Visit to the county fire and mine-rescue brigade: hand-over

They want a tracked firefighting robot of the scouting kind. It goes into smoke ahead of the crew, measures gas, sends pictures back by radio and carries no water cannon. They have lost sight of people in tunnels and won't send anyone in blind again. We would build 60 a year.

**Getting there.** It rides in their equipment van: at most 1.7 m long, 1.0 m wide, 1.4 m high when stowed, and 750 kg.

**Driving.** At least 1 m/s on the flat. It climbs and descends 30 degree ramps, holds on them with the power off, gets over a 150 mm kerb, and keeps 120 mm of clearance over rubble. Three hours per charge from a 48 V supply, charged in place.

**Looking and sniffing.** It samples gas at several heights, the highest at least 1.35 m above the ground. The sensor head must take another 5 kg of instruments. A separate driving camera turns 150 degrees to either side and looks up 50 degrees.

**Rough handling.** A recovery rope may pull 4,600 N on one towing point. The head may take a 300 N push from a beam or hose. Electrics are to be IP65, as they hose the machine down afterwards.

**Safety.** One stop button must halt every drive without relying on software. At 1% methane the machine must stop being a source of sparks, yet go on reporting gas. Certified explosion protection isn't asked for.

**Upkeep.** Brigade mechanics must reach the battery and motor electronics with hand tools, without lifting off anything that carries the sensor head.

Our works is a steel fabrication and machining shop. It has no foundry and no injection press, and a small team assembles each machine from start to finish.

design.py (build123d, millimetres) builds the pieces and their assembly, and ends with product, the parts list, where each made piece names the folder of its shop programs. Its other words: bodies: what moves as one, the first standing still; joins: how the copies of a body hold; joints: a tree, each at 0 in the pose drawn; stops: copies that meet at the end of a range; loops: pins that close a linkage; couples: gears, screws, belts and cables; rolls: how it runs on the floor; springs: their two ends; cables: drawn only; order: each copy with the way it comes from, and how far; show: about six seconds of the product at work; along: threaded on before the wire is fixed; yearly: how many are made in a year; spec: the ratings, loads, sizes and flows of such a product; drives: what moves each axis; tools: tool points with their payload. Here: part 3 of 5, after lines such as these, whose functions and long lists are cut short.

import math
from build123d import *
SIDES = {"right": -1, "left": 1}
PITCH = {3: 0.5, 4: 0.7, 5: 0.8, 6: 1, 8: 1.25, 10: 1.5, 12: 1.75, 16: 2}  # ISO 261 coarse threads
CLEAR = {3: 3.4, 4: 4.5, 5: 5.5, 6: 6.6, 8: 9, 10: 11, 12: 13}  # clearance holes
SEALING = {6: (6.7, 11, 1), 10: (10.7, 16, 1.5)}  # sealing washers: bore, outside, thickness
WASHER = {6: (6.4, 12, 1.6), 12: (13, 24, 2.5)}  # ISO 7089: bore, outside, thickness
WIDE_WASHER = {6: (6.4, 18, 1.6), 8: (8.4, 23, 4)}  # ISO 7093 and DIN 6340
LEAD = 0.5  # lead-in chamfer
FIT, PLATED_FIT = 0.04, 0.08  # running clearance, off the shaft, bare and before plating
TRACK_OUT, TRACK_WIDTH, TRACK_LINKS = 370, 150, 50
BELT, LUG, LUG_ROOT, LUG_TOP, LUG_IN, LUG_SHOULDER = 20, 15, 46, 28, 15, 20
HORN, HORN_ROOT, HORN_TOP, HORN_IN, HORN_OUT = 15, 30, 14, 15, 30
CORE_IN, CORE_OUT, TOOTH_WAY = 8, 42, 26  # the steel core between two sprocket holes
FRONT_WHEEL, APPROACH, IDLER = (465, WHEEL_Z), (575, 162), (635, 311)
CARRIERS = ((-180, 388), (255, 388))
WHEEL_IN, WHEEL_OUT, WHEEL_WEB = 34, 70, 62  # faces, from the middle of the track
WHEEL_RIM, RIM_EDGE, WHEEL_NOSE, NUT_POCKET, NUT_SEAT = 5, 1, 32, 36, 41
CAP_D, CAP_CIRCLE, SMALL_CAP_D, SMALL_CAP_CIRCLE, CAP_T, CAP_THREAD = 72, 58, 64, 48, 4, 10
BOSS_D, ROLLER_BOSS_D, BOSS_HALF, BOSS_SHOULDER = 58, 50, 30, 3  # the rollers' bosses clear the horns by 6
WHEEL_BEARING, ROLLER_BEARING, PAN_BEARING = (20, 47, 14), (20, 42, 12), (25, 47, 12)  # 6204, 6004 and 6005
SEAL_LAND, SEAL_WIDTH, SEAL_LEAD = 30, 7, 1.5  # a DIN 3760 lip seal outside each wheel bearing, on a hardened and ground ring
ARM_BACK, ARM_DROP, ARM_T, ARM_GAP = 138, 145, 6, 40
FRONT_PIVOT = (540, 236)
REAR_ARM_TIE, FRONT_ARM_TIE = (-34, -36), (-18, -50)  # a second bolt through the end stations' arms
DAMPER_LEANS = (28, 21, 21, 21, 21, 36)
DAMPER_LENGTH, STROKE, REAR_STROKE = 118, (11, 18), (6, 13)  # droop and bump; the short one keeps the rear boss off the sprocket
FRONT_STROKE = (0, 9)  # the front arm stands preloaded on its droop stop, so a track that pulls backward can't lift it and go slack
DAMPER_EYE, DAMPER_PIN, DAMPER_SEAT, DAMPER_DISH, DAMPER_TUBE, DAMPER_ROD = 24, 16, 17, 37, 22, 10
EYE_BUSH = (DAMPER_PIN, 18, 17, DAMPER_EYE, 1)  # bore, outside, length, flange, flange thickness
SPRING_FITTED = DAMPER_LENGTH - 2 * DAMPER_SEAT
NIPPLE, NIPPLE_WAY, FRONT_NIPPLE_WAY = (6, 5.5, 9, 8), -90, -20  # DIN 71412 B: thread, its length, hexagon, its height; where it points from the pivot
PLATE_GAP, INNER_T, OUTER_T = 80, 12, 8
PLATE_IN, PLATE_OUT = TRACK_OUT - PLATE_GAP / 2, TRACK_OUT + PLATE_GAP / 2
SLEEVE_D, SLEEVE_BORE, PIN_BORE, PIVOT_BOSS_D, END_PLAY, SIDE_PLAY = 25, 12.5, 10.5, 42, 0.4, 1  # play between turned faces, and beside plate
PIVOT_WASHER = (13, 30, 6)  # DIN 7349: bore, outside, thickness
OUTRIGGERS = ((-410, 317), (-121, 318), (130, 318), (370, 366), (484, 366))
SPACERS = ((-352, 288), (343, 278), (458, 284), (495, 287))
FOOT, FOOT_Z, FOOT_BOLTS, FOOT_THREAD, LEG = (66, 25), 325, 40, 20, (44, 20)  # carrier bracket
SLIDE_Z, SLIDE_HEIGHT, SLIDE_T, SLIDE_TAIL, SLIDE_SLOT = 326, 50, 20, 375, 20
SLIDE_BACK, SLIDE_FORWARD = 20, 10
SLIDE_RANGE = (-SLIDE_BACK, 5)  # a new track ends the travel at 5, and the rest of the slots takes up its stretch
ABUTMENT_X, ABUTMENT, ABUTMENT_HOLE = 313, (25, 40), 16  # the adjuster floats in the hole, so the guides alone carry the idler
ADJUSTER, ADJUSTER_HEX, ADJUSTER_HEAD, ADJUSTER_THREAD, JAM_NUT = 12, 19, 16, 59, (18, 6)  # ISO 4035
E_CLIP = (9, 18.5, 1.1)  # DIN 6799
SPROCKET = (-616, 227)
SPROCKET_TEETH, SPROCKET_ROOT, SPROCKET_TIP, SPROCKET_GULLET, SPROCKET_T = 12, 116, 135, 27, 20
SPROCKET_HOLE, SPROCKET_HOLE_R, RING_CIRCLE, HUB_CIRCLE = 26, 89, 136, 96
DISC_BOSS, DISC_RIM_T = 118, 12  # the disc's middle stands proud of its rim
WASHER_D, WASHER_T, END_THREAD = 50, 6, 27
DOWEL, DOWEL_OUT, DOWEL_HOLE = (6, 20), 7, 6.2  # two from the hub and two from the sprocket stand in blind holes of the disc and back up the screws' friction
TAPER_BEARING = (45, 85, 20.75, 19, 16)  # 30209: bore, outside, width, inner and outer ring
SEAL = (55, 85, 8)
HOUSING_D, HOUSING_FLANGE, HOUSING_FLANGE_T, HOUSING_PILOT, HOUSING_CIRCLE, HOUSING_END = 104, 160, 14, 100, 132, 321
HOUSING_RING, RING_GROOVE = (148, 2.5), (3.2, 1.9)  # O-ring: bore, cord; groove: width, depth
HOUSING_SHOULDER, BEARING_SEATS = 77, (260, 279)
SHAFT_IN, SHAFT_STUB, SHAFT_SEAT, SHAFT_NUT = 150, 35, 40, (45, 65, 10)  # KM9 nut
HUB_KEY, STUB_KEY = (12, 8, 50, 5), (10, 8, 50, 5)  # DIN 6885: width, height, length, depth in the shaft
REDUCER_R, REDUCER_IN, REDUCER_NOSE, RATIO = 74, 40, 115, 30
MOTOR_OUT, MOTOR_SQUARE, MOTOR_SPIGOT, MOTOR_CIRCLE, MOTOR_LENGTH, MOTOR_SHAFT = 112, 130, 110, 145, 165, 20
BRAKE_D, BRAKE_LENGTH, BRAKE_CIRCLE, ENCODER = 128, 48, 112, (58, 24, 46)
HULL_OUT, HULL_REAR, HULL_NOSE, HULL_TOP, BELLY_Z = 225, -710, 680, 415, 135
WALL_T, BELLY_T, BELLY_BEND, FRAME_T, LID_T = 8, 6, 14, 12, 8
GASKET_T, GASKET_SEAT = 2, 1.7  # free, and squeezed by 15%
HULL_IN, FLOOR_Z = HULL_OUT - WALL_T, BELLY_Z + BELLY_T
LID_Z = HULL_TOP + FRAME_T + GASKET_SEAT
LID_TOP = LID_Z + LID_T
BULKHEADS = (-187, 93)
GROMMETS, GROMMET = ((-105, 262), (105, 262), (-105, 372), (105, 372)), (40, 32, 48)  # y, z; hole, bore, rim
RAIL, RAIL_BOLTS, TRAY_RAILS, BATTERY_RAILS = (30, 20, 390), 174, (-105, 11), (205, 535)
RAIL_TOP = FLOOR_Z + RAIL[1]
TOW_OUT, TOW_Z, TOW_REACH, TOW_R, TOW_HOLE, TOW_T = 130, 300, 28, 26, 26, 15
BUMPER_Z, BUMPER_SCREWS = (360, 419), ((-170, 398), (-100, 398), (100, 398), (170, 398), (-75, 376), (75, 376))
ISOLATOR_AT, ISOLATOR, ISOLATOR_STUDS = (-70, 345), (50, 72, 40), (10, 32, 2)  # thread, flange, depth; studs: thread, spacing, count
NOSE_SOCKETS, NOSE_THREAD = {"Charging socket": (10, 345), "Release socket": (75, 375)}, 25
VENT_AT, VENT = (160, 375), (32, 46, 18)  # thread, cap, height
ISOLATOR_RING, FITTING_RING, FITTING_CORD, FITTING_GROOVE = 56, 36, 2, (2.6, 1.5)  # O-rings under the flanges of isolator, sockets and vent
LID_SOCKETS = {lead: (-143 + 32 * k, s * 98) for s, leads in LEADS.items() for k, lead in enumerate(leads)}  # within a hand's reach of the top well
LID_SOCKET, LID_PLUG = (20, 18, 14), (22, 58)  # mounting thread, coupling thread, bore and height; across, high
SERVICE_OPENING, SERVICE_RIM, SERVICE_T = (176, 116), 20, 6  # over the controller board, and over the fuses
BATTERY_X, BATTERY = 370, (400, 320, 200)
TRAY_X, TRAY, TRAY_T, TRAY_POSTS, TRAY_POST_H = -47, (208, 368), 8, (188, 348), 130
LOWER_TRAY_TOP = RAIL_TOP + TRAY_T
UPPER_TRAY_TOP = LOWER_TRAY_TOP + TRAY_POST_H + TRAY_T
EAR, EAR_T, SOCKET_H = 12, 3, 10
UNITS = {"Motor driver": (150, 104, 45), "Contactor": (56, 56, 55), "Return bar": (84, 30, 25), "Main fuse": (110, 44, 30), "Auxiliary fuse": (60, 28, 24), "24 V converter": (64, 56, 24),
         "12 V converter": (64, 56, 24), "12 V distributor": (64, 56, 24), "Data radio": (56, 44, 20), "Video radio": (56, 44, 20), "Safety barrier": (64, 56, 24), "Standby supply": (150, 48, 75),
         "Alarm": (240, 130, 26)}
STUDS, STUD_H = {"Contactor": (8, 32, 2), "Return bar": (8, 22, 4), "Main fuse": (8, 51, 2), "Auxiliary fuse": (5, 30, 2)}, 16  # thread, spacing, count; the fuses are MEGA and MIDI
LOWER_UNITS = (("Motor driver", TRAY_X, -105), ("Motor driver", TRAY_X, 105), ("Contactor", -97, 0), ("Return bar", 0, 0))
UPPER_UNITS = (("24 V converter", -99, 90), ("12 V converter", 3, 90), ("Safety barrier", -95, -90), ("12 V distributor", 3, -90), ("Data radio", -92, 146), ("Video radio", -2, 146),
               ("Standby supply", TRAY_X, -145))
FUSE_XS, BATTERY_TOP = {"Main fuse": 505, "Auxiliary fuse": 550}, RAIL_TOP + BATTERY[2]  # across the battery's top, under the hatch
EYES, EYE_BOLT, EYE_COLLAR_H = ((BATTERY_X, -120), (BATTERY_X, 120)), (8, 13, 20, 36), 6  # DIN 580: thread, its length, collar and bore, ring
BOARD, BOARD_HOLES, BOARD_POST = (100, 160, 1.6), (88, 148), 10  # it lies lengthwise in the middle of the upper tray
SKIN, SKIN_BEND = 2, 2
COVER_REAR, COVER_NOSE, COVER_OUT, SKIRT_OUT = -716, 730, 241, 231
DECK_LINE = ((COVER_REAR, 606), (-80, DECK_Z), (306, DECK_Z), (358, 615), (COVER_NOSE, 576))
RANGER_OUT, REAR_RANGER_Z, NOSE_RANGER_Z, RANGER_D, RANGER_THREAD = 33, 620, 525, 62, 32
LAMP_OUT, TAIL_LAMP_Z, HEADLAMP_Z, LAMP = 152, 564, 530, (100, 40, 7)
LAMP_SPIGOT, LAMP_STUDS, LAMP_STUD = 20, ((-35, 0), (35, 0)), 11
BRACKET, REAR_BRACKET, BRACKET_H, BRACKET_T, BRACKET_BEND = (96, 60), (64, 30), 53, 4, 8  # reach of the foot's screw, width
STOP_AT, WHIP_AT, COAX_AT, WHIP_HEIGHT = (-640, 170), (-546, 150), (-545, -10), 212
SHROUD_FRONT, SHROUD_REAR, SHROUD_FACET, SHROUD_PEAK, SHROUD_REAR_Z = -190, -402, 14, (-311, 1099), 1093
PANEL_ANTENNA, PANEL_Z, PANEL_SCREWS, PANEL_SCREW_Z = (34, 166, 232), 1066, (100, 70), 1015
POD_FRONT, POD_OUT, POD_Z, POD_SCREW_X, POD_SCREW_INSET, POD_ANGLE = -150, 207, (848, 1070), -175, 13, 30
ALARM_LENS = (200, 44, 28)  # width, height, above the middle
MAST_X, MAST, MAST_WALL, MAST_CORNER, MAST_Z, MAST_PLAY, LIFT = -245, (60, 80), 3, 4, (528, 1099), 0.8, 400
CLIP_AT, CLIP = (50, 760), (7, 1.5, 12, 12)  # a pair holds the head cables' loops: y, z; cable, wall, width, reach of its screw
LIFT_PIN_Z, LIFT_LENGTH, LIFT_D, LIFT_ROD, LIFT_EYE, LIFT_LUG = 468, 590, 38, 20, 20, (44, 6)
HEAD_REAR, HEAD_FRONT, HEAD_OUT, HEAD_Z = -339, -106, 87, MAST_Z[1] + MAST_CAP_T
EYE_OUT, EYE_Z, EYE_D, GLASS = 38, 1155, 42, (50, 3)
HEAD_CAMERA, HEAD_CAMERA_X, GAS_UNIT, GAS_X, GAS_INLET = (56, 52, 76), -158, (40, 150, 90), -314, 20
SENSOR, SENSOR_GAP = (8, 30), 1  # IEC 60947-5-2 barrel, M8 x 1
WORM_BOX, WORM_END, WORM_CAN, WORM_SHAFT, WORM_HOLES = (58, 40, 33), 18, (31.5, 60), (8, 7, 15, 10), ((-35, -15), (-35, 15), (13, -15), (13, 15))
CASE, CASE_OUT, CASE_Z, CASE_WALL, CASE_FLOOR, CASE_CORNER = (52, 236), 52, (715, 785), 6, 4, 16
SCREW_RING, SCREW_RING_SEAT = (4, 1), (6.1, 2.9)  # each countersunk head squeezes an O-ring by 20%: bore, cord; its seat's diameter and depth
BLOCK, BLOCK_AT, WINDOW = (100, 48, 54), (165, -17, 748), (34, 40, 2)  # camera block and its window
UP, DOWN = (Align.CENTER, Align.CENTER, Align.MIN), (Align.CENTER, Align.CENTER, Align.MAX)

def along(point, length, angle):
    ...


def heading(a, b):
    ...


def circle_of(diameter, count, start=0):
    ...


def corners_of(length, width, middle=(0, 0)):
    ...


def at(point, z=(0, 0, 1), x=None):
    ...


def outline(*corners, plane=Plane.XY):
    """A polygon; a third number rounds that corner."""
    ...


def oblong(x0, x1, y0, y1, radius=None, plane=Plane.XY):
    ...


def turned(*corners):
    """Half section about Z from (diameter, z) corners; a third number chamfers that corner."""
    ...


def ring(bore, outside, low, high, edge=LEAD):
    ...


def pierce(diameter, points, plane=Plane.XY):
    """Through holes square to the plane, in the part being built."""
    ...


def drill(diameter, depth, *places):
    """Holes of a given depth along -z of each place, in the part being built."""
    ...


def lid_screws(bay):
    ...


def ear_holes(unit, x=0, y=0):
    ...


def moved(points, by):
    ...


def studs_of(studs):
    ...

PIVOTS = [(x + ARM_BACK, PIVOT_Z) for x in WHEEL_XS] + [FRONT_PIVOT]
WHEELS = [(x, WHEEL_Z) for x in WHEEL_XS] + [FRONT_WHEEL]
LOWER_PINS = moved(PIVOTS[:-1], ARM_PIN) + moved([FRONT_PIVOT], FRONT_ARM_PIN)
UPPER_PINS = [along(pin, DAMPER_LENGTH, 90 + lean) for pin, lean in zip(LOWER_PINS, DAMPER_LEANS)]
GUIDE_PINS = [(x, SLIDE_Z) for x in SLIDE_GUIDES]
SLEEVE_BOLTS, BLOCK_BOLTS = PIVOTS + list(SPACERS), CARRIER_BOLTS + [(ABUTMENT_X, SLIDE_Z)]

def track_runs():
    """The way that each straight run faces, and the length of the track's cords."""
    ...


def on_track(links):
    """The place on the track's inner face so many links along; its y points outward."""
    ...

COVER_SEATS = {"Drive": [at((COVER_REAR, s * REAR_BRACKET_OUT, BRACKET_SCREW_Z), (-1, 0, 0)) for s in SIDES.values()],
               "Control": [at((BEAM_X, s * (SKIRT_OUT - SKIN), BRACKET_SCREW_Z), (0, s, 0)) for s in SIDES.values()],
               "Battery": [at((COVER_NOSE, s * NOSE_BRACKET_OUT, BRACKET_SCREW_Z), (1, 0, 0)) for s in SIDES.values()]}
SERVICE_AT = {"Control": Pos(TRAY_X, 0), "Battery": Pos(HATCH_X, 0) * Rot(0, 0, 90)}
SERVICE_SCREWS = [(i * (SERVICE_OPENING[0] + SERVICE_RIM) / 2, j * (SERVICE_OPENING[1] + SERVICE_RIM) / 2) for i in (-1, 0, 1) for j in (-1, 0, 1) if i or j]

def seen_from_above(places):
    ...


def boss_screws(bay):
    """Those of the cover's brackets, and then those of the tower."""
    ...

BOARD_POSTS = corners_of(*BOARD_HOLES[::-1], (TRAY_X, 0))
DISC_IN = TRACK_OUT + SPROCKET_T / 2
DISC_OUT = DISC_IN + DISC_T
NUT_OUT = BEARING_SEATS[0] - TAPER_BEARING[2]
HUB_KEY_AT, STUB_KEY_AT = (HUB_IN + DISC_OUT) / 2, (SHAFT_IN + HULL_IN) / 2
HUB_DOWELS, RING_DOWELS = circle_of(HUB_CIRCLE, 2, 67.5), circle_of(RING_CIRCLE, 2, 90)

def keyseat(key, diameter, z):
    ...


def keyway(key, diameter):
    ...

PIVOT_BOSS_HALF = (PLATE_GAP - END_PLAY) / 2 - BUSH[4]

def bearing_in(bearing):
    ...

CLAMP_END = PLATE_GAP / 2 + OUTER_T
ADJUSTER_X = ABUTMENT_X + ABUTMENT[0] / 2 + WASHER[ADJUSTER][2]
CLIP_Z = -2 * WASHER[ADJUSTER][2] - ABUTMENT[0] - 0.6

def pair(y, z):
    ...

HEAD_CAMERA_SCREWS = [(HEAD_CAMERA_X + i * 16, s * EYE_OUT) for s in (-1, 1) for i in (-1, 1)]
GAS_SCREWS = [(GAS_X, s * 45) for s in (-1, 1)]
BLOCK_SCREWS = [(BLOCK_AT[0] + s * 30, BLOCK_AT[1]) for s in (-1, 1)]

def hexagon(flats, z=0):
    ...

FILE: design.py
# Bought units
def make_track():
    def loop(height):
        runs, _ = track_runs()
        with BuildSketch() as shape:
            with BuildLine():
                ends = [[along(centre, radius + height, start + wrap * k / 2) for k in range(3)] for centre, radius, start, wrap, _ in runs]
                for k, arc in enumerate(ends):
                    ThreePointArc(*arc)
                    Line(ends[k - 1][2], arc[0])
            make_face()
        return shape.sketch

    def blocks(*corners):
        with BuildSketch() as shape:
            with Locations(*[on_track(k) for k in range(TRACK_LINKS)]):
                Polygon(*corners, align=None)
        return shape.sketch

    def lugs(s):
        edge, sunk = TRACK_WIDTH / 2 - 1, BELT - 3
        with BuildPart() as lug:
            loft([oblong(-LUG_ROOT / 2, LUG_ROOT / 2, s * LUG_IN, s * edge, plane=Plane.XZ.offset(-sunk)),
                  oblong(-LUG_TOP / 2, LUG_TOP / 2, s * (LUG_IN + 2), s * (edge - LUG_SHOULDER), plane=Plane.XZ.offset(-BELT - LUG - 1))], ruled=True)
        return [on_track(k + s / 4) * lug.part for k in range(TRACK_LINKS)]

    inside, outside, tread = loop(0), loop(BELT), loop(BELT + LUG)
    horns = blocks((-HORN_TOP / 2, -HORN), (HORN_TOP / 2, -HORN), (HORN_ROOT / 2, BELT / 4), (-HORN_ROOT / 2, BELT / 4))
    cores = blocks((-CORE_IN / 2, 0.3), (CORE_IN / 2, 0.3), (CORE_OUT / 2, BELT - 6), (CORE_OUT / 2, BELT - 5), (-CORE_OUT / 2, BELT - 5), (-CORE_OUT / 2, BELT - 6))
    with BuildPart() as track:
        for s in (-1, 1):
            extrude(Pos(0, 0, s * TOOTH_WAY / 2) * (outside - inside), (TRACK_WIDTH - TOOTH_WAY) / 2, dir=(0, 0, s))
            extrude(Pos(0, 0, s * HORN_IN) * horns, HORN_OUT - HORN_IN, dir=(0, 0, s))
            add(lugs(s))
        extrude(cores, TOOTH_WAY / 2 + 1, both=True)
        extrude(tread, TRACK_WIDTH, both=True, mode=Mode.INTERSECT)
    return track.part


PISTON_Z, DAMPER_MOUTH, ROD_END, ROD_THREAD = 62, 46, 11, 25
EYE_HALF = (ARM_GAP - SIDE_PLAY) / 2 - EYE_BUSH[4]


def damper_eye(z):
    with Locations(Pos(0, 0, z) * Rot(90, 0, 0)):
        Cylinder(DAMPER_EYE / 2, 2 * EYE_HALF)
        Hole(EYE_BUSH[1] / 2)


def make_damper_body(droop, bump):
    seat = DAMPER_LENGTH - DAMPER_SEAT
    low, high = PISTON_Z - droop, PISTON_Z + 5 + bump
    with BuildPart() as body:
        revolve(turned((DAMPER_ROD + 0.1, DAMPER_MOUTH), (DAMPER_TUBE, DAMPER_MOUTH, 1), (DAMPER_TUBE, seat), (DAMPER_DISH, seat), (DAMPER_DISH, seat + 3), (18, seat + 4), (18, DAMPER_LENGTH - 3),
                       (0, DAMPER_LENGTH - 3), (0, high), (16.1, high), (16.1, low), (DAMPER_ROD + 0.1, low)), Axis.Z)
        damper_eye(DAMPER_LENGTH)
    return body.part


def make_damper_rod():
    with BuildPart() as rod:
        revolve(turned((0, ROD_END), (DAMPER_ROD, ROD_END, 1), (DAMPER_ROD, PISTON_Z), (16, PISTON_Z), (16, PISTON_Z + 5), (0, PISTON_Z + 5)), Axis.Z)
    return rod.part


def make_damper_eye():
    with BuildPart() as eye:
        revolve(turned((0, 3), (18, 3), (18, DAMPER_SEAT - 4), (DAMPER_DISH, DAMPER_SEAT - 3), (DAMPER_DISH, DAMPER_SEAT), (DAMPER_TUBE, DAMPER_SEAT), (DAMPER_TUBE, ROD_THREAD, 1),
                       (0, ROD_THREAD)), Axis.Z)
        damper_eye(0)
        drill(DAMPER_ROD, ROD_THREAD - ROD_END + 1, Pos(0, 0, ROD_THREAD))
    return eye.part


# The reducer: z out from the middle of the robot, x forward. Motor, brake and encoder: z forward from the motor's flange.
CROWN_R, INPUT_D, INPUT_COLLAR = 55, 34, (44, -30, -18)

def make_reducer_case():
    nose = Plane.YZ.offset(REDUCER_NOSE)
    with BuildPart() as case:
        with BuildSketch(Plane.XY.offset(REDUCER_IN)):
            Circle(REDUCER_R)
            Rectangle(REDUCER_NOSE, 2 * REDUCER_R, align=(Align.MIN, Align.CENTER))
        extrude(amount=HULL_IN - REDUCER_IN)
        Cylinder(TAPER_BEARING[1] / 2 - FIT / 2, HULL_IN + 5, align=UP)
        Cylinder(REDUCER_R, REDUCER_IN, align=UP, mode=Mode.SUBTRACT)
        revolve(turned((0, REDUCER_IN + 10), (50.1, REDUCER_IN + 10), (50.1, MOTOR_OUT - 15.2), (2 * CROWN_R + 2, MOTOR_OUT - 15.2), (2 * CROWN_R + 2, MOTOR_OUT + 15.2),
                       (50.1, MOTOR_OUT + 15.2), (50.1, HULL_IN + 5), (0, HULL_IN + 5)), Axis.Z, mode=Mode.SUBTRACT)
        drill(INPUT_D + 0.1, REDUCER_NOSE - CROWN_R + 5, nose.location * Pos(0, MOTOR_OUT))
        drill(INPUT_COLLAR[0] + 0.1, INPUT_COLLAR[2] - INPUT_COLLAR[1] + 0.2, nose.location * Pos(0, MOTOR_OUT, INPUT_COLLAR[2] + 0.1))
        drill(MOTOR_SPIGOT, 6, nose.location * Pos(0, MOTOR_OUT))
        drill(8, 20, *[nose.location * Pos(y, MOTOR_OUT + z) for y, z in circle_of(MOTOR_CIRCLE, 4, 45)])
        drill(10, 22, *[Pos(x, y, HULL_IN) for x, y in circle_of(HOUSING_CIRCLE, 6)])
    return case.part


def make_reducer_output():
    with BuildPart() as sleeve:
        revolve(turned((0, REDUCER_IN + 10.2), (50, REDUCER_IN + 10.2), (50, MOTOR_OUT - 15), (2 * CROWN_R, MOTOR_OUT - 15), (2 * CROWN_R, MOTOR_OUT + 15), (50, MOTOR_OUT + 15),
                       (50, HULL_IN + 4), (SHAFT_STUB, HULL_IN + 4, 1), (SHAFT_STUB, SHAFT_IN - 3), (0, SHAFT_IN - 3)), Axis.Z)
        extrude(Pos(0, 0, SHAFT_IN) * keyway(STUB_KEY, SHAFT_STUB), HULL_IN, mode=Mode.SUBTRACT)
    return sleeve.part


MOTOR_KEY, MOTOR_NOSE = (6, 6, 28, 3.5), 42


def make_reducer_input():
    tip, (collar, low, high) = CROWN_R + 0.3 - REDUCER_NOSE, INPUT_COLLAR
    with BuildPart() as pinion:
        revolve(turned((0, tip), (INPUT_D, tip, 12), (INPUT_D, low), (collar, low), (collar, high), (INPUT_D, high), (INPUT_D, -7), (MOTOR_SHAFT, -7, LEAD),
                       (MOTOR_SHAFT, -MOTOR_NOSE - 2), (0, -MOTOR_NOSE - 2)), Axis.Z)
        extrude(keyway(MOTOR_KEY, MOTOR_SHAFT), -MOTOR_NOSE, mode=Mode.SUBTRACT)
    return pinion.part


MOTOR_PLUG, ENCODER_DISC, DISC_SCREW_Z = 120, (10, 30, 10), 9


def make_motor_stator():
    with BuildPart() as stator:
        with BuildSketch():
            RectangleRounded(MOTOR_SQUARE, MOTOR_SQUARE, 10)
        extrude(amount=12)
        revolve(turned((0, -5), (MOTOR_SPIGOT - FIT, -5, LEAD), (MOTOR_SPIGOT - FIT, 0), (MOTOR_SQUARE - 2, 0), (MOTOR_SQUARE - 2, MOTOR_LENGTH, 1), (0, MOTOR_LENGTH)), Axis.Z)
        with Locations((0, MOTOR_SQUARE / 2, MOTOR_PLUG)):
            Box(44, 36, 50)
        revolve(turned((0, -5), (MOTOR_SHAFT + 0.1, -5), (MOTOR_SHAFT + 0.1, 24.8), (71, 24.8), (71, MOTOR_LENGTH - 24.8), (MOTOR_SHAFT + 0.1, MOTOR_LENGTH - 24.8),
                       (MOTOR_SHAFT + 0.1, MOTOR_LENGTH), (0, MOTOR_LENGTH)), Axis.Z, mode=Mode.SUBTRACT)
        drill(CLEAR[8], 12, *[Pos(*point, 12) for point in circle_of(MOTOR_CIRCLE, 4, 45)])
        drill(6, 14, *[Pos(*point, MOTOR_LENGTH) for point in circle_of(BRAKE_CIRCLE, 3, -90)])
    return stator.part


def make_motor_rotor():
    tail = MOTOR_LENGTH + BRAKE_LENGTH
    with BuildPart() as rotor:
        revolve(turned((0, -MOTOR_NOSE), (MOTOR_SHAFT, -MOTOR_NOSE, 1), (MOTOR_SHAFT, 25), (70, 25), (70, MOTOR_LENGTH - 25), (MOTOR_SHAFT, MOTOR_LENGTH - 25), (MOTOR_SHAFT, tail - 20, 1),
                       (10, tail - 20), (10, tail + 16, LEAD), (0, tail + 16)), Axis.Z)
        for z, length in ((-24, MOTOR_KEY[2]), (MOTOR_LENGTH + 11, 18)):  # its two keys
            extrude(keyseat((MOTOR_KEY[0], MOTOR_KEY[1], length, MOTOR_KEY[3]), MOTOR_SHAFT, z), MOTOR_KEY[1])
    return rotor.part


def make_brake_body():
    with BuildPart() as body:
        revolve(turned((101, 0), (BRAKE_D - 2, 0), (BRAKE_D - 2, 16), (BRAKE_D, 16), (BRAKE_D, BRAKE_LENGTH, 1), (36, BRAKE_LENGTH), (36, 9.2), (101, 9.2)), Axis.Z)
        pierce(6.4, circle_of(BRAKE_CIRCLE, 3, -90))
        drill(3, 10, *[Pos(*point, BRAKE_LENGTH) for point in circle_of(ENCODER[2], 2)])
    return body.part


def make_brake_rotor():
    with BuildPart() as rotor:
        revolve(turned((MOTOR_SHAFT, 0.1), (98, 0.1), (98, 9.1), (34, 9.1), (34, 20), (MOTOR_SHAFT, 20)), Axis.Z)
        extrude(keyway(MOTOR_KEY, MOTOR_SHAFT), 20, mode=Mode.SUBTRACT)
    return rotor.part


def make_encoder_case():
    with BuildPart() as case:
        revolve(turned((10.5, 0), (ENCODER[0], 0), (ENCODER[0], ENCODER[1], 1), (0, ENCODER[1]), (0, 17), (10.5, 17), (10.5, 14.2), (31, 14.2), (31, 3.8), (10.5, 3.8)), Axis.Z)
        pierce(CLEAR[3], circle_of(ENCODER[2], 2))
        drill(CLEAR[3], (ENCODER[0] - ENCODER_DISC[1]) / 2, at((0, ENCODER[0] / 2, DISC_SCREW_Z), (0, 1, 0)))
    return case.part


def make_encoder_disc():
    bore, outside, width = ENCODER_DISC
    with BuildPart() as disc:
        with Locations((0, 0, DISC_SCREW_Z)):
            Cylinder(outside / 2, width)
        pierce(bore + FIT / 2, [(0, 0)])
        drill(3, outside / 2, at((0, outside / 2, DISC_SCREW_Z), (0, 1, 0)))
    return disc.part


def add_studs(studs, face):
    """Terminal studs on their collars, on a face of the unit being built."""
    with Locations(*[face * Pos(*point) for point in studs_of(studs)]):
        Cylinder(studs[0] / 2, STUD_H, align=UP)
        Cylinder(0.7 * studs[0], STUD_H / 4, align=UP)


def make_unit(name):
    """A cased unit on two ears, with its terminals on top."""
    length, width, height = UNITS[name]
    with BuildPart() as unit:
        extrude(oblong(-length / 2 - EAR, length / 2 + EAR, -width / 2, width / 2, 3), EAR_T)
        extrude(oblong(-length / 2, length / 2, -width / 2, width / 2, 3), height)
        if name == "Alarm":
            extrude(oblong(-ALARM_LENS[0] / 2, ALARM_LENS[0] / 2, ALARM_LENS[2] - ALARM_LENS[1] / 2, ALARM_LENS[2] + ALARM_LENS[1] / 2, 6), POD_FRONT - SHROUD_FRONT)
        elif name in STUDS:
            add_studs(STUDS[name], Pos(0, 0, height))
        else:
            extrude(oblong(8 - length / 2, length / 2 - 8, 8 - width / 2, width / 2 - 8, 2), height + SOCKET_H)
        pierce(CLEAR[5], ear_holes(name))
    return unit.part


FUSE_PLACES = {name: Pos(x, 0, BATTERY_TOP) * Rot(0, 0, 90) for name, x in FUSE_XS.items()}
FUSE_SCREWS = seen_from_above(place * Pos(*hole) for name, place in FUSE_PLACES.items() for hole in ear_holes(name))
BATTERY_THREADS = [(size, depth, [Pos(x - BATTERY_X, y, BATTERY[2]) for x, y in points]) for size, depth, points in ((5, 10, FUSE_SCREWS), (EYE_BOLT[0], 16, EYES))]


def make_battery():
    length, width, height = BATTERY
    with BuildPart() as pack:
        extrude(oblong(-length / 2, length / 2, -RAIL_BOLTS - 11, RAIL_BOLTS + 11, 6), 4)
        extrude(oblong(-length / 2, length / 2, -width / 2, width / 2, 10), height)
        pierce(CLEAR[8], [(x - BATTERY_X, s * RAIL_BOLTS) for x in BATTERY_RAILS for s in (-1, 1)])
        for size, depth, places in BATTERY_THREADS:
            drill(size, depth, *places)
    return pack.part


def seal_groove(bore):
    (width, depth), mean = FITTING_GROOVE, bore + FITTING_CORD
    revolve(ring(mean - width, mean + width, 0, depth, None), Axis.Z, mode=Mode.SUBTRACT)


def make_isolator():
    thread, flange, depth = ISOLATOR
    with BuildPart() as switch:
        revolve(turned((0, -depth), (thread - 3, -depth), (thread - 3, -16), (thread, -16), (thread, 0), (flange, 0), (flange, 16, 3), (0, 16)), Axis.Z)
        extrude(oblong(-7, 7, -28, 28, 4, Plane.XY.offset(16)), 18)
        add_studs(ISOLATOR_STUDS, Pos(0, 0, -depth) * Rot(180, 0, 0))
        seal_groove(ISOLATOR_RING)
    return switch.part


def make_nose_socket():
    with BuildPart() as socket:
        revolve(turned((0, -30), (NOSE_THREAD - 4, -30), (NOSE_THREAD - 4, -10), (NOSE_THREAD, -10), (NOSE_THREAD, 0), (44, 0), (44, 22, 3), (0, 22)), Axis.Z)
        extrude(hexagon(46), 6)
        seal_groove(FITTING_RING)
    return socket.part


def make_vent():
    thread, outside, height = VENT
    with BuildPart() as vent:  # a membrane that breathes, on a seat that lifts; its inside isn't drawn
        revolve(turned((0, -14), (thread, -14), (thread, 0), (outside, 0), (outside, 5), (outside - 8, 5), (outside - 8, 9), (outside, 9), (outside, height, 3), (0, height)), Axis.Z)
        drill(thread - 8, 14, Pos(0, 0, -14) * Rot(180, 0, 0))
        seal_groove(FITTING_RING)
    return vent.part


def make_lid_socket():
    thread, barrel, size = LID_SOCKET
    with BuildPart() as socket:  # the seals under its flange and in its bore aren't drawn
        revolve(turned((0, -size), (thread - 4, -size), (thread - 4, -LID_T), (thread, -LID_T), (thread, 0), (barrel, 0), (barrel, size, LEAD), (size, size, LEAD), (size, 4), (0, 4)), Axis.Z)
        extrude(hexagon(thread + 4), 4)
        with Locations((size / 2, 0, 4)):
            Box(2, 2, size - 5, align=UP)
    return socket.part


def make_lid_plug():
    (_, barrel, size), (outside, height) = LID_SOCKET, LID_PLUG
    with BuildPart() as plug:
        revolve(turned((0, 4), (size - 0.1, 4, LEAD), (size - 0.1, size), (barrel, size), (barrel, 5), (outside, 5, LEAD), (outside, 22, 1), (outside - 3, 22), (outside - 3, height - 14),
                       (11, height), (0, height)), Axis.Z)
        with Locations((size / 2, 0, 4)):
            Box(2.4, 2.2, size - 4, align=UP, mode=Mode.SUBTRACT)
    return plug.part


def make_home_sensor():
    diameter, length = SENSOR
    with BuildPart() as sensor:
        revolve(turned((0, 0), (diameter, 0, LEAD), (diameter, -length, LEAD), (5, -length), (5, -length - 4), (0, -length - 4)), Axis.Z)
    return sensor.part


def make_ranger():
    with BuildPart() as ranger:
        revolve(turned((0, -34), (RANGER_THREAD - 6, -34), (RANGER_THREAD - 6, -14), (RANGER_THREAD, -14), (RANGER_THREAD, 0), (RANGER_D, 0), (RANGER_D, 5, 2), (42, 5), (36, 1), (0, 1)), Axis.Z)
    return ranger.part


def make_lamp():
    length, height, depth = LAMP
    with BuildPart() as lamp:
        extrude(oblong(-length / 2, length / 2, -height / 2, height / 2, 4), depth)
        chamfer(lamp.faces().sort_by(Axis.Z)[-1].edges(), 2)
        Cylinder(LAMP_SPIGOT / 2, 14, align=DOWN)
        with Locations(*LAMP_STUDS):
            Cylinder(2, LAMP_STUD, align=DOWN)
    return lamp.part


def make_stop_body():
    with BuildPart() as body:
        revolve(turned((0, -47), (21, -47), (21, -13), (22, -13), (22, 0), (29.5, 0), (29.5, 11, 1), (12.2, 11), (12.2, 8), (16.2, 8), (16.2, 1), (0, 1)), Axis.Z)
    return body.part


def make_stop_head():
    with BuildPart() as head:
        revolve(turned((0, 6), (16, 6), (16, 8), (12, 8), (12, 20), (40, 20), (40, 33), (30, 39), (0, 39)), Axis.Z)
    return head.part


def make_whip_antenna():
    with BuildPart() as whip:
        revolve(turned((0, -12), (12, -12), (12, 0), (20, 0), (20, 14, 2), (0, 14)), Axis.Z)
        with Locations(Pos(0, 0, 10) * Rot(0, heading(*DECK_LINE[:2]), 0)):
            Cone(5.5, 3, 0.65 * WHIP_HEIGHT, align=UP)
            Cylinder(2, WHIP_HEIGHT - 10, align=UP)
    return whip.part


PANEL_PLUG = (-18, -20)


def make_panel_antenna():
    depth, width, height = PANEL_ANTENNA
    with BuildPart() as panel:
        extrude(outline((0, -width / 2, 3), (0, width / 2, 3), (-depth, width / 2, 14), (-depth, -width / 2, 14)), height / 2, both=True)
        with Locations((*PANEL_PLUG, -height / 2)):
            Cylinder(14, 8, align=DOWN)
            Cylinder(8, 16, align=DOWN)
        drill(5, 10, *[at((0, y, z), (1, 0, 0)) for y, z in corners_of(*PANEL_SCREWS, (0, PANEL_SCREW_Z - PANEL_Z))])
    return panel.part


LIFT_TUBE_TOP = LIFT_LENGTH - 25


def make_lift_housing():
    with BuildPart() as housing:
        revolve(turned((0, 18), (LIFT_D, 18, 2), (LIFT_D, LIFT_TUBE_TOP, 2), (LIFT_ROD + 0.1, LIFT_TUBE_TOP), (LIFT_ROD + 0.1, LIFT_TUBE_TOP - 20), (26.2, LIFT_TUBE_TOP - 20),
                       (26.2, LIFT_TUBE_TOP - 40 - LIFT), (0, LIFT_TUBE_TOP - 40 - LIFT)), Axis.Z)
        extrude(oblong(-12, 12, -12, 20, 5, Plane.XZ), (LIFT_EYE - SIDE_PLAY) / 2, both=True)
        pierce(10.2, [(0, 0)], Plane.XZ)
    return housing.part


def make_lift_rod():
    foot = LIFT_TUBE_TOP - 40 - LIFT
    with BuildPart() as rod:
        revolve(turned((0, foot), (26, foot), (26, foot + 20), (LIFT_ROD, foot + 20), (LIFT_ROD, LIFT_LENGTH + 12, 2), (0, LIFT_LENGTH + 12)), Axis.Z)
        pierce(10.05, [(0, LIFT_LENGTH)], Plane.YZ)
    return rod.part


def make_gas_detector():
    depth, width, height = GAS_UNIT
    with BuildPart() as detector:
        extrude(oblong(-depth / 2, depth / 2, -width / 2, width / 2, 5), height)
        Cylinder(GAS_INLET / 2, 8, align=DOWN)
        drill(4, 10, *[at((0, y, 0), (0, 0, -1)) for _, y in GAS_SCREWS])
    return detector.part


def camera(size, lens_z, lens_d, reach, screws):
    length, width, height = size
    with BuildPart() as block:
        extrude(oblong(-length / 2, length / 2, -width / 2, width / 2, 3), height)
        with Locations(at((0, 0, lens_z), (1, 0, 0))):
            Cylinder(lens_d / 2, reach, align=UP)
        drill(lens_d - 6, 3, at((reach, 0, lens_z), (1, 0, 0)))
        drill(4, 9, *[at((s * screws, 0, 0), (0, 0, -1)) for s in (-1, 1)])
    return block.part


def make_head_camera():
    return camera(HEAD_CAMERA, EYE_Z - HEAD_Z - SKIN, EYE_D - 2, HEAD_FRONT - SKIN - GLASS[1] - 1 - HEAD_CAMERA_X, HEAD_CAMERA_SCREWS[1][0] - HEAD_CAMERA_X)


def make_camera_block():
    return camera(BLOCK, BLOCK_AT[2] - CASE_Z[0] - CASE_FLOOR, WINDOW[0], CASE[1] - CASE_WALL - 1 - BLOCK_AT[0], BLOCK_SCREWS[1][0] - BLOCK_AT[0])


def make_glass(diameter, thickness):
    with BuildPart() as pane:
        Cylinder(diameter / 2, thickness, align=UP)
    return pane.part


def make_worm_motor():
    length, width, height = WORM_BOX
    with BuildPart() as motor:
        extrude(oblong(WORM_END - length, WORM_END, -width / 2, width / 2, 2), -height)
        with Locations(at((WORM_END - length, 0, -height / 2), (-1, 0, 0))):
            Cylinder(WORM_CAN[0] / 2, WORM_CAN[1], align=UP)
        Cylinder(6.5, 1, align=UP)
        revolve(turned((0, -24.2), (8.1, -24.2), (8.1, -20.2), (24.2, -20.2), (24.2, -9.8), (8.1, -9.8), (8.1, 1), (0, 1)), Axis.Z, mode=Mode.SUBTRACT)
        drill(4, 7, *[Pos(*point) for point in WORM_HOLES])
    return motor.part


def make_worm_shaft():
    diameter, flat, length, flat_length = WORM_SHAFT
    with BuildPart() as shaft:
        revolve(turned((0, -24), (diameter, -24), (diameter, -20), (24, -20), (24, -10), (diameter, -10), (diameter, length, 0.4), (0, length)), Axis.Z)
        extrude(oblong(-diameter, diameter, flat - diameter / 2, diameter, plane=Plane.XY.offset(length)), -flat_length, mode=Mode.SUBTRACT)
    return shaft.part


# Layout: where each copy stands, what it moves with, and the step at which it goes in
PLACES, BODIES = {}, {"hull": []}
JOINS, JOINTS, STOPS, LOOPS, COUPLES, SPRINGS, DRIVES, ROLLING, ORDER = ([] for _ in range(9))
X, Y, Z = (1, 0, 0), (0, 1, 0), (0, 0, 1)
REAR, BELOW = (-1, 0, 0), (0, 0, -1)
FLIP = Rot(180, 0, 0)


def put(piece, place, body="hull"):
    PLACES.setdefault(piece, []).append(place)
    BODIES.setdefault(body, []).append(f"{piece}-{len(PLACES[piece])}")
    return BODIES[body][-1]


def z_of(place, sign=1):
    return tuple(round(sign * c, 4) for c in Plane(place).z_dir)


def step(steps, names, way=None, travel=40):
    """The way is a direction, or a list of moves from the place outward."""
    steps.append({"put": list(names), **({} if way is None else {"path": way} if isinstance(way, list) else {"from": way, "travel": travel})})


def join(kind, names, *others):
    JOINS.extend([name, other, kind] for name in names for other in others)
    return names


def fit(steps, piece, places, way=1, travel=40, body="hull"):
    """Puts copies in. A way of 1 or -1 is along each copy's own z."""
    ways = {}
    for place in places:
        ways.setdefault(z_of(place, way) if way in (1, -1) else 0, []).append(put(piece, place, body))
    for own, names in ways.items():
        step(steps, names, own or way, travel)
    return [name for names in ways.values() for name in names]


def screw(steps, kind, size, length, places, body="hull", way=1):
    # Screws are set with thread locker, which also seals the tapped holes in the camera case's walls; it isn't drawn
    return fit(steps, f"{kind} screw M{size}x{length}", places, way, length + 2, body)


def sealed_screw(steps, size, length, seats):
    fit(steps, f"Sealing washer M{size}", seats, 1, 5)
    screw(steps, "Cap", size, length, [seat * Pos(0, 0, SEALING[size][2]) for seat in seats])


def washed_screw(steps, kind, size, length, seats, wide=False):
    fit(steps, f"{'Wide washer' if wide else 'Washer'} M{size}", seats, 1, 5)
    screw(steps, kind, size, length, [seat * Pos(0, 0, (WIDE_WASHER if wide else WASHER)[size][2]) for seat in seats])


def sunk_screw(steps, length, seats, body):
    fit(steps, "Screw O-ring", [seat * Pos(0, 0, SCREW_RING[1] / 2 - SCREW_RING_SEAT[1]) for seat in seats], 1, 5, body)
    screw(steps, "Countersunk", SCREW_RING[0], length, seats, body)


def clinch(steps, size, sheet, faces, body="hull", thickness=SKIN):
    """Nuts pressed into the back of a sheet, behind places on its face."""
    join("press", fit(steps, f"Clinch nut M{size}", [face * Pos(0, 0, -thickness) * FLIP for face in faces], 1, 3, body), sheet)


def unit(steps, parts, way, travel=40):
    """The parts of one bought unit: (piece, place, body) each."""
    names = [put(*part) for part in parts]
    step(steps, names, z_of(parts[0][1], way) if way in (1, -1) else way, travel)
    return names


def install(steps, name, group, way=None, travel=40):
    steps.append({"group": name, "steps": group})
    step(steps, [f"@{name}"], way, travel)


def joint(name, kind, on, place, axis, **more):
    JOINTS.append({"name": name, "type": kind, "on": on, "moves": name, "at": tuple(place.position), "axis": axis, **more})


def stops(name, *between):
    STOPS.extend({"joint": name, "at": end, "between": between} for end in next(j for j in JOINTS if j["name"] == name)["range"])


def side(s, point, out=TRACK_OUT):
    """A place at (x, z) on one side of the robot, its z pointing outward."""
    return at((point[0], s * out, point[1]), (0, s, 0))


def flank(s, out, thickness, point=(0, 0)):
    """The place of a plate that is drawn in x and z, by its inner face."""
    return at((point[0], s * out + (thickness if s > 0 else 0), point[1]), (0, -1, 0))


def both(place, z=0):
    return [place * Pos(0, 0, z), place * FLIP * Pos(0, 0, z)]


def spread(place, points, z=0):
    return [place * Pos(*point, z) for point in points]


def level(z, points=((0, 0),)):
    return spread(Pos(), points, z)


def facing(x, way, points=((0, 0),)):
    """Places at (y, z) on a face across the robot, their y upward."""
    return [at((x, y, z), way, (0, way[0], 0)) for y, z in points]


def panel_fittings(steps, piece, nut, places, sheet, back=16):
    fit(steps, piece, places, 1, max(back, 50))
    fit(steps, nut, [place * Pos(0, 0, -sheet) * FLIP for place in places], 1, back)


def lay_hull():
    belly, = fit(ORDER, "Belly", level(0), None)
    join("weld", fit(ORDER, "Blind boss", facing(HULL_REAR + BELLY_T, REAR, BUMPER_SCREWS), -1), belly)
    walls = [fit(ORDER, "Hull side", [flank(s, HULL_IN, WALL_T)], (0, s, 0))[0] for s in SIDES.values()]
    join("weld", walls, belly)
    bulkheads = [facing(x - BELLY_T / 2, X)[0] for x in BULKHEADS]
    ribs = join("weld", fit(ORDER, "Bulkhead", bulkheads, Z, 300), belly, *walls)
    join("weld", fit(ORDER, "Rail", level(FLOOR_Z, [(x, 0) for x in TRAY_RAILS + BATTERY_RAILS]), Z, 300), belly)
    frame, = join("weld", fit(ORDER, "Top frame", level(HULL_TOP)), belly, *walls, *ribs)
    for s, wall in zip(SIDES.values(), walls):
        join("weld", fit(ORDER, "Outrigger", [side(s, point, HULL_OUT) for point in OUTRIGGERS]), wall)
    for x, way in ((HULL_REAR, REAR), (HULL_NOSE, X)):
        join("weld", fit(ORDER, "Tow lug", [at((x, y - TOW_T / 2, z), Y, way) for y, z in pair(TOW_OUT, TOW_Z)], way), belly)
    fit(ORDER, "Grommet", [grommet for place in bulkheads for grommet in spread(place, GROMMETS, BELLY_T)], 1, 12)
    fit(ORDER, "Bumper plate", facing(COVER_REAR, X), REAR)
    for kind, points in (("Cap", BUMPER_SCREWS[:4]), ("Button", BUMPER_SCREWS[4:])):
        screw(ORDER, kind, 8, 25, facing(COVER_REAR, REAR, points))
    for piece, points in (("Isolator O-ring", [ISOLATOR_AT]), ("Fitting O-ring", [*NOSE_SOCKETS.values(), VENT_AT])):
        fit(ORDER, piece, facing(HULL_NOSE + FITTING_GROOVE[1] / 2, X, points), 1, 5)
    for piece, point in NOSE_SOCKETS.items():
        fit(ORDER, piece, facing(HULL_NOSE, X, [point]))
    for piece, thread, point in (("Isolator", ISOLATOR[0], ISOLATOR_AT), ("Vent", VENT[0], VENT_AT)):
        panel_fittings(ORDER, piece, f"Panel nut M{thread}", facing(HULL_NOSE, X, [point]), BELLY_T, ISOLATOR[2] + STUD_H + 2)


def lay_drive(name, s):
    axis, track, rotor = side(s, SPROCKET, 0), f"{name} sprocket", f"{name} rotor"
    flange, = facing(SPROCKET[0] + REDUCER_NOSE, X, [(s * MOTOR_OUT, SPROCKET[1])])
    brake, encoder = flange * Pos(0, 0, MOTOR_LENGTH), flange * Pos(0, 0, MOTOR_LENGTH + BRAKE_LENGTH)
    steps = []
    _, output, pinion = unit(steps, [("Reducer case", axis), ("Reducer output", axis, track), ("Reducer input", flange, rotor)], None)
    motor = unit(steps, [("Motor stator", flange), ("Motor rotor", flange, rotor)], 1, 60)
    screw(steps, "Cap", 8, 30, spread(flange, circle_of(MOTOR_CIRCLE, 4, 45), 12))
    unit(steps, [("Brake body", brake), ("Brake rotor", brake, rotor)], 1, 80)
    screw(steps, "Cap", 6, 60, spread(encoder, circle_of(BRAKE_CIRCLE, 3, -90)))
    unit(steps, [("Encoder case", encoder), ("Encoder disc", encoder, rotor)], 1)
    fit(steps, "Set screw M3x5", [encoder * at((0, ENCODER_DISC[0] / 2 + 5, DISC_SCREW_Z), Y)], 1, 30, rotor)
    screw(steps, "Cap", 3, 30, spread(encoder, circle_of(ENCODER[2], 2), ENCODER[1]))
    install(ORDER, f"{name} gear motor", steps, [(0, -s * 37, 0), (17, 0, 0), (0, 0, 300)])

    steps, seats = [], [axis * Pos(0, 0, BEARING_SEATS[0]) * FLIP, axis * Pos(0, 0, BEARING_SEATS[1])]
    housing, = fit(steps, "Bearing housing", [axis], None)
    join("press", fit(steps, "Taper cup", seats, 1, 60), housing)
    cones = fit(steps, "Taper cone", seats[1:], 1, 60, track)
    shaft, = fit(steps, "Output shaft", [axis], 1, 180, track)
    join("press", cones + fit(steps, "Taper cone", seats[:1], 1, 120, track), shaft)
    fit(steps, "Shaft nut", [axis * Pos(0, 0, NUT_OUT - SHAFT_NUT[2])], -1, 100, track)
    for seat in both(axis * Pos(0, 0, HOUSING_END - SEAL[2] - 1.5), 0.5)[::-1]:  # back to back: one lip faces the bearings, the other the mud
        join("press", fit(steps, "Shaft seal", [seat], (0, s, 0), 100), housing)
    for piece, key, diameter, z in (("Stub key", STUB_KEY, SHAFT_STUB, STUB_KEY_AT), ("Hub key", HUB_KEY, SHAFT_SEAT, HUB_KEY_AT)):
        fit(steps, piece, [axis * at((diameter / 2 - key[3], 0, z), X, Z)], 1, 10, track)
    fit(steps, "Housing O-ring", [axis * Pos(0, 0, HULL_OUT + RING_GROOVE[1] / 2)], -1, 100)
    install(ORDER, f"{name} output", steps, (0, s, 0), 100)
    sealed_screw(ORDER, 10, 40, spread(axis, circle_of(HOUSING_CIRCLE, 6), HULL_OUT + HOUSING_FLANGE_T))

    joint(track, "hinge", "hull", side(s, SPROCKET), Y)
    joint(rotor, "hinge", "hull", flange, X)
    COUPLES.append({"follows": rotor, "drive": track, "ratio": s * RATIO, "between": [pinion, output], "unit": True})
    DRIVES.append({"joint": track, "by": motor, "rated": 225, "peak": 395, "speed": 600, "brake": True})


ROAD_HUB, ROLLER_HUB = ("Wheel", "Axle", WHEEL_BEARING), ("Roller", "Roller axle", ROLLER_BEARING)
WHEEL_SETS = {"Road": (ROAD_HUB, "Road tyre", "Wheel cap", CAP_CIRCLE), "Roller": (ROLLER_HUB, "Roller tyre", "Roller cap", SMALL_CAP_CIRCLE), "Idler": (ROAD_HUB, None, "Wheel cap", CAP_CIRCLE)}


def weld_boss(steps, kind, place, carrier, plates):
    (hub, *_), *_ = WHEEL_SETS[kind]
    return join("weld", fit(steps, f"{hub} boss", [place], 1, 70, carrier), *plates)[0]


def lay_wheels(steps, name, kind, place, carrier, boss, running):
    """A live axle in a boss that is welded, bored and coated, with a bearing, a seal and a wheel at each end. The outer wheel goes on after the track."""
    (hub, spindle, bearing), tyre, cap, circle = WHEEL_SETS[kind]
    for k, seat in enumerate(both(place, bearing_in(bearing))):
        _, inner = unit(steps, [(f"{hub} bearing outer ring", seat, carrier), (f"{hub} bearing inner ring", seat, name)], 1, 55)
        if k == 0:
            axle, = fit(steps, spindle, [place], -1, 90, name)
        join("press", [inner], axle)
    join("press", fit(steps, f"{hub} seal", both(place, BOSS_HALF - LEAD - SEAL_WIDTH), 1, 42, carrier), boss)
    fit(steps, "Seal ring", both(place), 1, 42, name)
    later, treads = [], []
    for end, face, when in zip(("outer", "inner"), both(place), (later, steps)):
        if tyre:
            wheel = []
            rim, = fit(wheel, f"{kind} wheel", [face], None, body=name)
            treads += join("overmould", [put(tyre, face, name)], rim)
            wheel.append({"put": treads[-1:], "in_place": "poured"})  # it is pressed and cured round the wheel
            install(when, f"{name} {end}", wheel, z_of(face))
        else:
            treads += fit(when, f"{kind} wheel", [face], 1, 40, name)
        fit(when, "Lock nut M16", [face * Pos(0, 0, NUT_SEAT)], 1, 35, name)
    fit(later, cap, [place * Pos(0, 0, WHEEL_WEB)], 1, 15, name)
    screw(later, "Button", 5, 12, spread(place, circle_of(circle, 4, 45), WHEEL_WEB + CAP_T), name)
    joint(name, "hinge", carrier, place, Y)
    running[name] = (treads[0], later)


def swing(k, stroke):
    """How far arm k has risen, in degrees, when its damper is shorter by the stroke."""
    lever, base = math.dist(PIVOTS[k], LOWER_PINS[k]), math.dist(PIVOTS[k], UPPER_PINS[k])
    drawn, then = [math.acos((lever ** 2 + base ** 2 - length ** 2) / (2 * lever * base)) for length in (DAMPER_LENGTH, DAMPER_LENGTH - stroke)]
    return math.degrees(drawn - then)


def lay_arm(name, s, k, running):
    arm, damper, rod, pivot, pin = f"{name} arm {k + 1}", f"{name} damper {k + 1}", f"{name} damper rod {k + 1}", side(s, PIVOTS[k]), side(s, LOWER_PINS[k])
    front = PIVOTS[k] == FRONT_PIVOT
    end, tie, (droop, bump) = ("rear ", REAR_ARM_TIE, REAR_STROKE) if k == 0 else ("front ", FRONT_ARM_TIE, FRONT_STROKE) if front else ("", None, STROKE)
    plate, tube, piston, coil = [(end + piece).capitalize() for piece in ("arm plate", "damper body", "damper rod", "spring")]
    axles = [(f"{name} road wheel {k + 1}", "Road", side(s, WHEELS[k]))] + ([(f"{name} approach roller", "Roller", side(s, APPROACH))] if front else [])
    steps, welded, clocked = [], [], pivot * Rot(0, 0, -s * (FRONT_NIPPLE_WAY if front else NIPPLE_WAY))
    boss, = fit(welded, "Pivot boss", [clocked], None, body=arm)
    plates = [fit(welded, plate, [flank(s, TRACK_OUT + way * (ARM_GAP + ARM_T) / 2 - ARM_T / 2, ARM_T, PIVOTS[k])], (0, way * s, 0), 25, arm)[0] for way in (1, -1)]
    join("weld", plates, boss)
    hubs = [weld_boss(welded, kind, place, arm, plates) for _, kind, place in axles]
    install(steps, f"{arm} welded, bored and coated", welded)
    join("press", fit(steps, "Pivot bush", both(pivot, PIVOT_BOSS_HALF), 1, 20, arm), boss)
    fit(steps, "Grease nipple", [clocked * at((PIVOT_BOSS_D / 2, 0, 0), X, Z)], 1, 8, arm)
    for axle, hub in zip(axles, hubs):
        lay_wheels(steps, *axle, arm, hub, running)

    strut, place = [], Pos(pin.position) * Rot(0, -DAMPER_LEANS[k], 0)
    parts = unit(strut, [(tube, place, damper), (piston, place, rod)], None)
    spring, = fit(strut, coil, [place * Pos(0, 0, DAMPER_SEAT)], -1, 100, damper)
    eye, = fit(strut, "Damper eye", [place], -1, 20, rod)
    for seat, holder, body in ((side(s, UPPER_PINS[k]), parts[0], damper), (pin, eye, rod)):
        join("press", fit(strut, "Damper bush", both(seat, EYE_HALF), 1, 20, body), holder)
    fit(strut, "Damper sleeve", [pin], 1, 45, arm)
    install(steps, f"{damper} unit", strut, z_of(place), 50)
    bolts = [pin]
    if tie:
        bolts.append(side(s, *moved([PIVOTS[k]], tie)))
        fit(steps, "Damper sleeve", bolts[1:], BELOW, 25, arm)
    heads, nuts = zip(*[both(bolt, ARM_GAP / 2 + ARM_T) for bolt in bolts])
    screw(steps, "Cap", 10, 65, heads, arm)
    fit(steps, "Lock nut M10", nuts, 1, 15, arm)

    joint(arm, "hinge", "hull", pivot, Y, range=[swing(k, -droop), swing(k, bump)])
    joint(damper, "hinge", "hull", side(s, UPPER_PINS[k]), Y)
    joint(rod, "slide", damper, place, z_of(place), range=[-droop, bump])
    stops(arm, *parts)
    LOOPS.append({"between": [rod, arm], "at": tuple(pin.position), "axis": Y})
    SPRINGS.append({"copy": spring, "from": [rod, tuple((place * Pos(0, 0, DAMPER_SEAT)).position)], "to": [damper, tuple((place * Pos(0, 0, DAMPER_SEAT + SPRING_FITTED)).position)]})
    return steps

def lay_tensioner(gear, name, s, running):
    """Gives the steps of its clamp screws, which go in after the outer plate."""
    slide, adjuster, lock, place = f"{name} tensioner", f"{name} adjuster", f"{name} jam nut", at((ADJUSTER_X, s * TRACK_OUT, SLIDE_Z), X)
    guides, washer = [side(s, point) for point in GUIDE_PINS], WASHER[ADJUSTER][2]
    steps, welded, locked = [], [], []
    slider, = fit(welded, "Slider", [flank(s, TRACK_OUT - SLIDE_T / 2, SLIDE_T)], None, body=slide)
    boss = weld_boss(welded, "Idler", side(s, IDLER), slide, [slider])
    install(steps, f"{name} slider welded, bored and coated", welded)
    lay_wheels(steps, f"{name} idler", "Idler", side(s, IDLER), slide, boss, running)
    spindle, = fit(locked, "Adjuster", [place], None, body=adjuster)
    nut, = fit(locked, "Jam nut", [place * Pos(0, 0, SLIDE_TAIL - JAM_NUT[1] - ADJUSTER_X)], 1, 55, lock)
    install(steps, f"{adjuster} with nut", locked, REAR, 50)
    fit(steps, "Washer M12", [place * Pos(0, 0, -washer)], REAR, 45)
    fit(steps, "Abutment", [side(s, (ABUTMENT_X, SLIDE_Z))], REAR, 40)
    fit(steps, "Washer M12", [place * Pos(0, 0, -2 * washer - ABUTMENT[0])], REAR, 10)
    fit(steps, "E-clip", [place * Pos(0, 0, CLIP_Z - E_CLIP[2]) * Rot(0, 0, -90)], Z, 20, adjuster)
    fit(gear, "Slider collar", guides, 1, 20)
    install(gear, f"{slide} unit", steps, (0, s, 0), 120)
    clamps = fit(gear, "Slider clamp", guides, 1, 40)
    feed = -PITCH[ADJUSTER] / 360
    undone, later = {lock: SLIDE_BACK / feed}, []
    for k, guide in enumerate(guides):
        clamp, seat = f"{name} clamp screw {k + 1}", guide * Pos(0, 0, CLAMP_END)
        screw(later, "Cap", 12, 100, [seat], clamp)
        undone[clamp] = 180
        joint(clamp, "screw", "hull", seat, z_of(seat), pitch=PITCH[12], range=[0, undone[clamp]])
    joint(adjuster, "hinge", "hull", place, X, range=sorted(end / feed for end in SLIDE_RANGE), holds_by=[nut, slider], after=undone)
    joint(lock, "screw", adjuster, place, X, pitch=PITCH[ADJUSTER], range=[undone[lock], 0])
    joint(slide, "slide", "hull", side(s, IDLER), X, range=SLIDE_RANGE, holds_by=[clamps[-1], slider], after=undone)
    COUPLES.append({"follows": slide, "drive": adjuster, "ratio": feed, "between": [slider, spindle]})
    return later


def lay_running_gear(name, s):
    gear, running, out, face = [], {}, (0, s, 0), PLATE_OUT + OUTER_T
    pins = [side(s, point) for point in UPPER_PINS]
    fit(gear, f"{name.title()} inner plate", [flank(s, PLATE_IN - INNER_T, INNER_T)], None)
    fit(gear, "Sleeve", [side(s, point) for point in SLEEVE_BOLTS + list(OUTRIGGERS)], 1, 20)
    fit(gear, "Damper pin", pins, 1, 20)
    for k in range(len(PIVOTS)):
        install(gear, f"{name} station {k + 1}", lay_arm(name, s, k, running), out, 160)
    fit(gear, "Damper spacer", pins, 1, 30)
    for k, point in enumerate(CARRIERS):
        steps, welded = [], []
        foot, = fit(welded, "Carrier foot", [side(s, (point[0], FOOT_Z))], None)
        leg = join("weld", fit(welded, "Carrier leg", [flank(s, TRACK_OUT - LEG[1] / 2, LEG[1], point)], Z), foot)
        boss = weld_boss(welded, "Roller", side(s, point), "hull", leg)
        install(steps, f"{name} carrier {k + 1} welded, bored and coated", welded)
        lay_wheels(steps, f"{name} carrier roller {k + 1}", "Roller", side(s, point), "hull", boss, running)
        install(gear, f"{name} carrier {k + 1}", steps, Z, 60)
    clamping = lay_tensioner(gear, name, s, running)
    screw(gear, "Cap", 10, 25, [side(s, point, PLATE_IN - INNER_T) * FLIP for point in BLOCK_BOLTS])
    fit(gear, "Outer plate", [flank(s, PLATE_OUT, OUTER_T)], out)
    fit(gear, "Pivot washer", [side(s, point, face) for point in PIVOTS], 1, 5)
    screw(gear, "Cap", 12, 110, [side(s, point, face + PIVOT_WASHER[2]) for point in PIVOTS])
    for size, length, points in ((12, 100, SPACERS), (10, 100, UPPER_PINS), (10, 25, BLOCK_BOLTS)):
        screw(gear, "Cap", size, length, [side(s, point, face) for point in points])
    install(ORDER, f"{name} running gear", gear + clamping, out, 160)
    screw(ORDER, "Cap", 12, 120, [side(s, point, face) for point in OUTRIGGERS])
    return running


def lay_track(name, s, running):
    """The endless track slides on from the side with its sprocket, while the outer wheels are off and the idler is backed off."""
    steps, axis, body, dowel_z = [], side(s, SPROCKET, 0), f"{name} sprocket", DISC_IN + DOWEL_OUT - DOWEL[1]
    hub, = fit(steps, "Sprocket hub", [axis], None, body=body)
    sprocket, = fit(steps, "Sprocket", [flank(s, DISC_IN - SPROCKET_T, SPROCKET_T, SPROCKET)], (0, s, 0), 40, body)
    for points, holder in ((HUB_DOWELS, hub), (RING_DOWELS, sprocket)):
        join("press", fit(steps, "Sprocket dowel", spread(axis, points, dowel_z), 1, 20, body), holder)
    fit(steps, "Sprocket disc", [axis * Pos(0, 0, DISC_IN)], body=body)
    screw(steps, "Cap", 10, 35, spread(axis, circle_of(HUB_CIRCLE, 8), DISC_OUT), body)
    screw(steps, "Cap", 8, 30, spread(axis, circle_of(RING_CIRCLE, 6), DISC_IN + DISC_RIM_T), body)
    track = put("Track", at((0, s * TRACK_OUT, 0), (0, -1, 0)))
    steps.append({"put": [track], "in_place": "opened"})  # the slack loop is laid round the sprocket's teeth
    install(ORDER, f"{name} track with sprocket", steps, (0, s, 0), TRACK_WIDTH + 10)
    fit(ORDER, "Hub washer", [axis * Pos(0, 0, DISC_OUT)], body=body)
    screw(ORDER, "Cap", 12, 30, [axis * Pos(0, 0, DISC_OUT + WASHER_T)], body)
    for wheel, (tread, later) in running.items():
        ORDER.extend(later)
        COUPLES.append({"follows": wheel, "drive": body, "between": [tread, sprocket], "belt": track})
    ROLLING.append([f"{name} road wheel 3", running[f"{name} road wheel 3"][0]])


def lay_units(steps, units, z):
    for name, x, y in units:
        fit(steps, name, level(z, [(x, y)]))
    screw(steps, "Cap", 5, 10, level(z + EAR_T, [hole for entry in units for hole in ear_holes(*entry)]))


def lay_electrics():
    posts = corners_of(*TRAY_POSTS, (TRAY_X, 0))
    steps = []
    fit(steps, "Lower tray", level(RAIL_TOP), None)
    lay_units(steps, LOWER_UNITS, LOWER_TRAY_TOP)
    fit(steps, "Tray post", level(LOWER_TRAY_TOP, posts), 1, 10)
    install(ORDER, "power tray", steps, Z, 300)
    screw(ORDER, "Cap", 8, 20, level(LOWER_TRAY_TOP, [(x, s * RAIL_BOLTS) for x in TRAY_RAILS for s in (-1, 1)]))
    steps = []
    fit(steps, "Upper tray", level(UPPER_TRAY_TOP - TRAY_T), None)
    lay_units(steps, UPPER_UNITS, UPPER_TRAY_TOP)
    fit(steps, "Board post", level(UPPER_TRAY_TOP, BOARD_POSTS), 1, 10)
    fit(steps, "Controller board", [at((TRAY_X, 0, UPPER_TRAY_TOP + BOARD_POST), Z, Y)])
    screw(steps, "Cap", 3, 6, level(UPPER_TRAY_TOP + BOARD_POST + BOARD[2], BOARD_POSTS))
    install(ORDER, "control tray", steps, Z, 150)
    screw(ORDER, "Cap", 5, 16, level(UPPER_TRAY_TOP, posts))
    steps = []
    fit(steps, "Battery", level(RAIL_TOP, [(BATTERY_X, 0)]), None)
    fit(steps, "Eye bolt", [place * Rot(0, 0, 90) for place in level(BATTERY_TOP, EYES)], 1, 15)
    for name, place in FUSE_PLACES.items():
        fit(steps, name, [place])
    screw(steps, "Cap", 5, 10, level(BATTERY_TOP + EAR_T, FUSE_SCREWS))
    install(ORDER, "battery with fuses", steps, Z, 300)
    screw(ORDER, "Cap", 8, 20, level(RAIL_TOP + 4, [(x, s * RAIL_BOLTS) for x in BATTERY_RAILS for s in (-1, 1)]))


def lay_lids():
    squeeze = (GASKET_T - GASKET_SEAT) / 2
    for bay, seats in COVER_SEATS.items():
        steps, bosses = [], boss_screws(bay)
        plate, = fit(steps, f"{bay} lid", level(LID_Z), None)
        join("weld", fit(steps, "Blind boss", level(LID_Z, bosses), -1), plate)
        if bay == "Control":
            fit(steps, "Lid socket", level(LID_TOP, LID_SOCKETS.values()), 1, 16)
        fit(ORDER, f"{bay} gasket", level(HULL_TOP + FRAME_T - squeeze))
        install(ORDER, f"{bay.lower()} bay lid", steps, Z, 60)
        sealed_screw(ORDER, 10, 25, level(LID_TOP, lid_screws(bay)))
        for k, (seat, foot) in enumerate(zip(seats, seen_from_above(seats))):
            steps = []
            bracket, = fit(steps, "Cover foot" if bay == "Drive" else "Cover bracket", [at((*foot, LID_TOP), Z, z_of(seat))], None)
            clinch(steps, 6, bracket, [seat], thickness=BRACKET_T)
            install(ORDER, f"{bay.lower()} bay bracket {k + 1}", steps, Z)
        # At the first fitting the brackets are slid up to the covers and tightened, the front four through the top well and the hatch.
        washed_screw(ORDER, "Cap", 8, 30, level(LID_TOP + BRACKET_T, bosses[:len(seats)]), wide=True)
    for place in SERVICE_AT.values():
        fit(ORDER, "Service gasket", [place * Pos(0, 0, LID_TOP - squeeze)])
        fit(ORDER, "Service lid", [place * Pos(0, 0, LID_TOP + GASKET_SEAT)])
        sealed_screw(ORDER, 6, 16, spread(place, SERVICE_SCREWS, LID_TOP + GASKET_SEAT + SERVICE_T))


def bolted_clips(steps, clips, sheet):
    """Cable clips on the back of a sheet, each on a screw from its face."""
    fit(steps, "Cable clip", clips)
    screw(steps, "Button", 5, 16, [clip * Pos(CLIP[3], 0, -sheet) * FLIP for clip in clips])
    fit(steps, "Lock nut M5", [clip * Pos(CLIP[3], 0, 2 * CLIP[1]) for clip in clips], 1, 12)
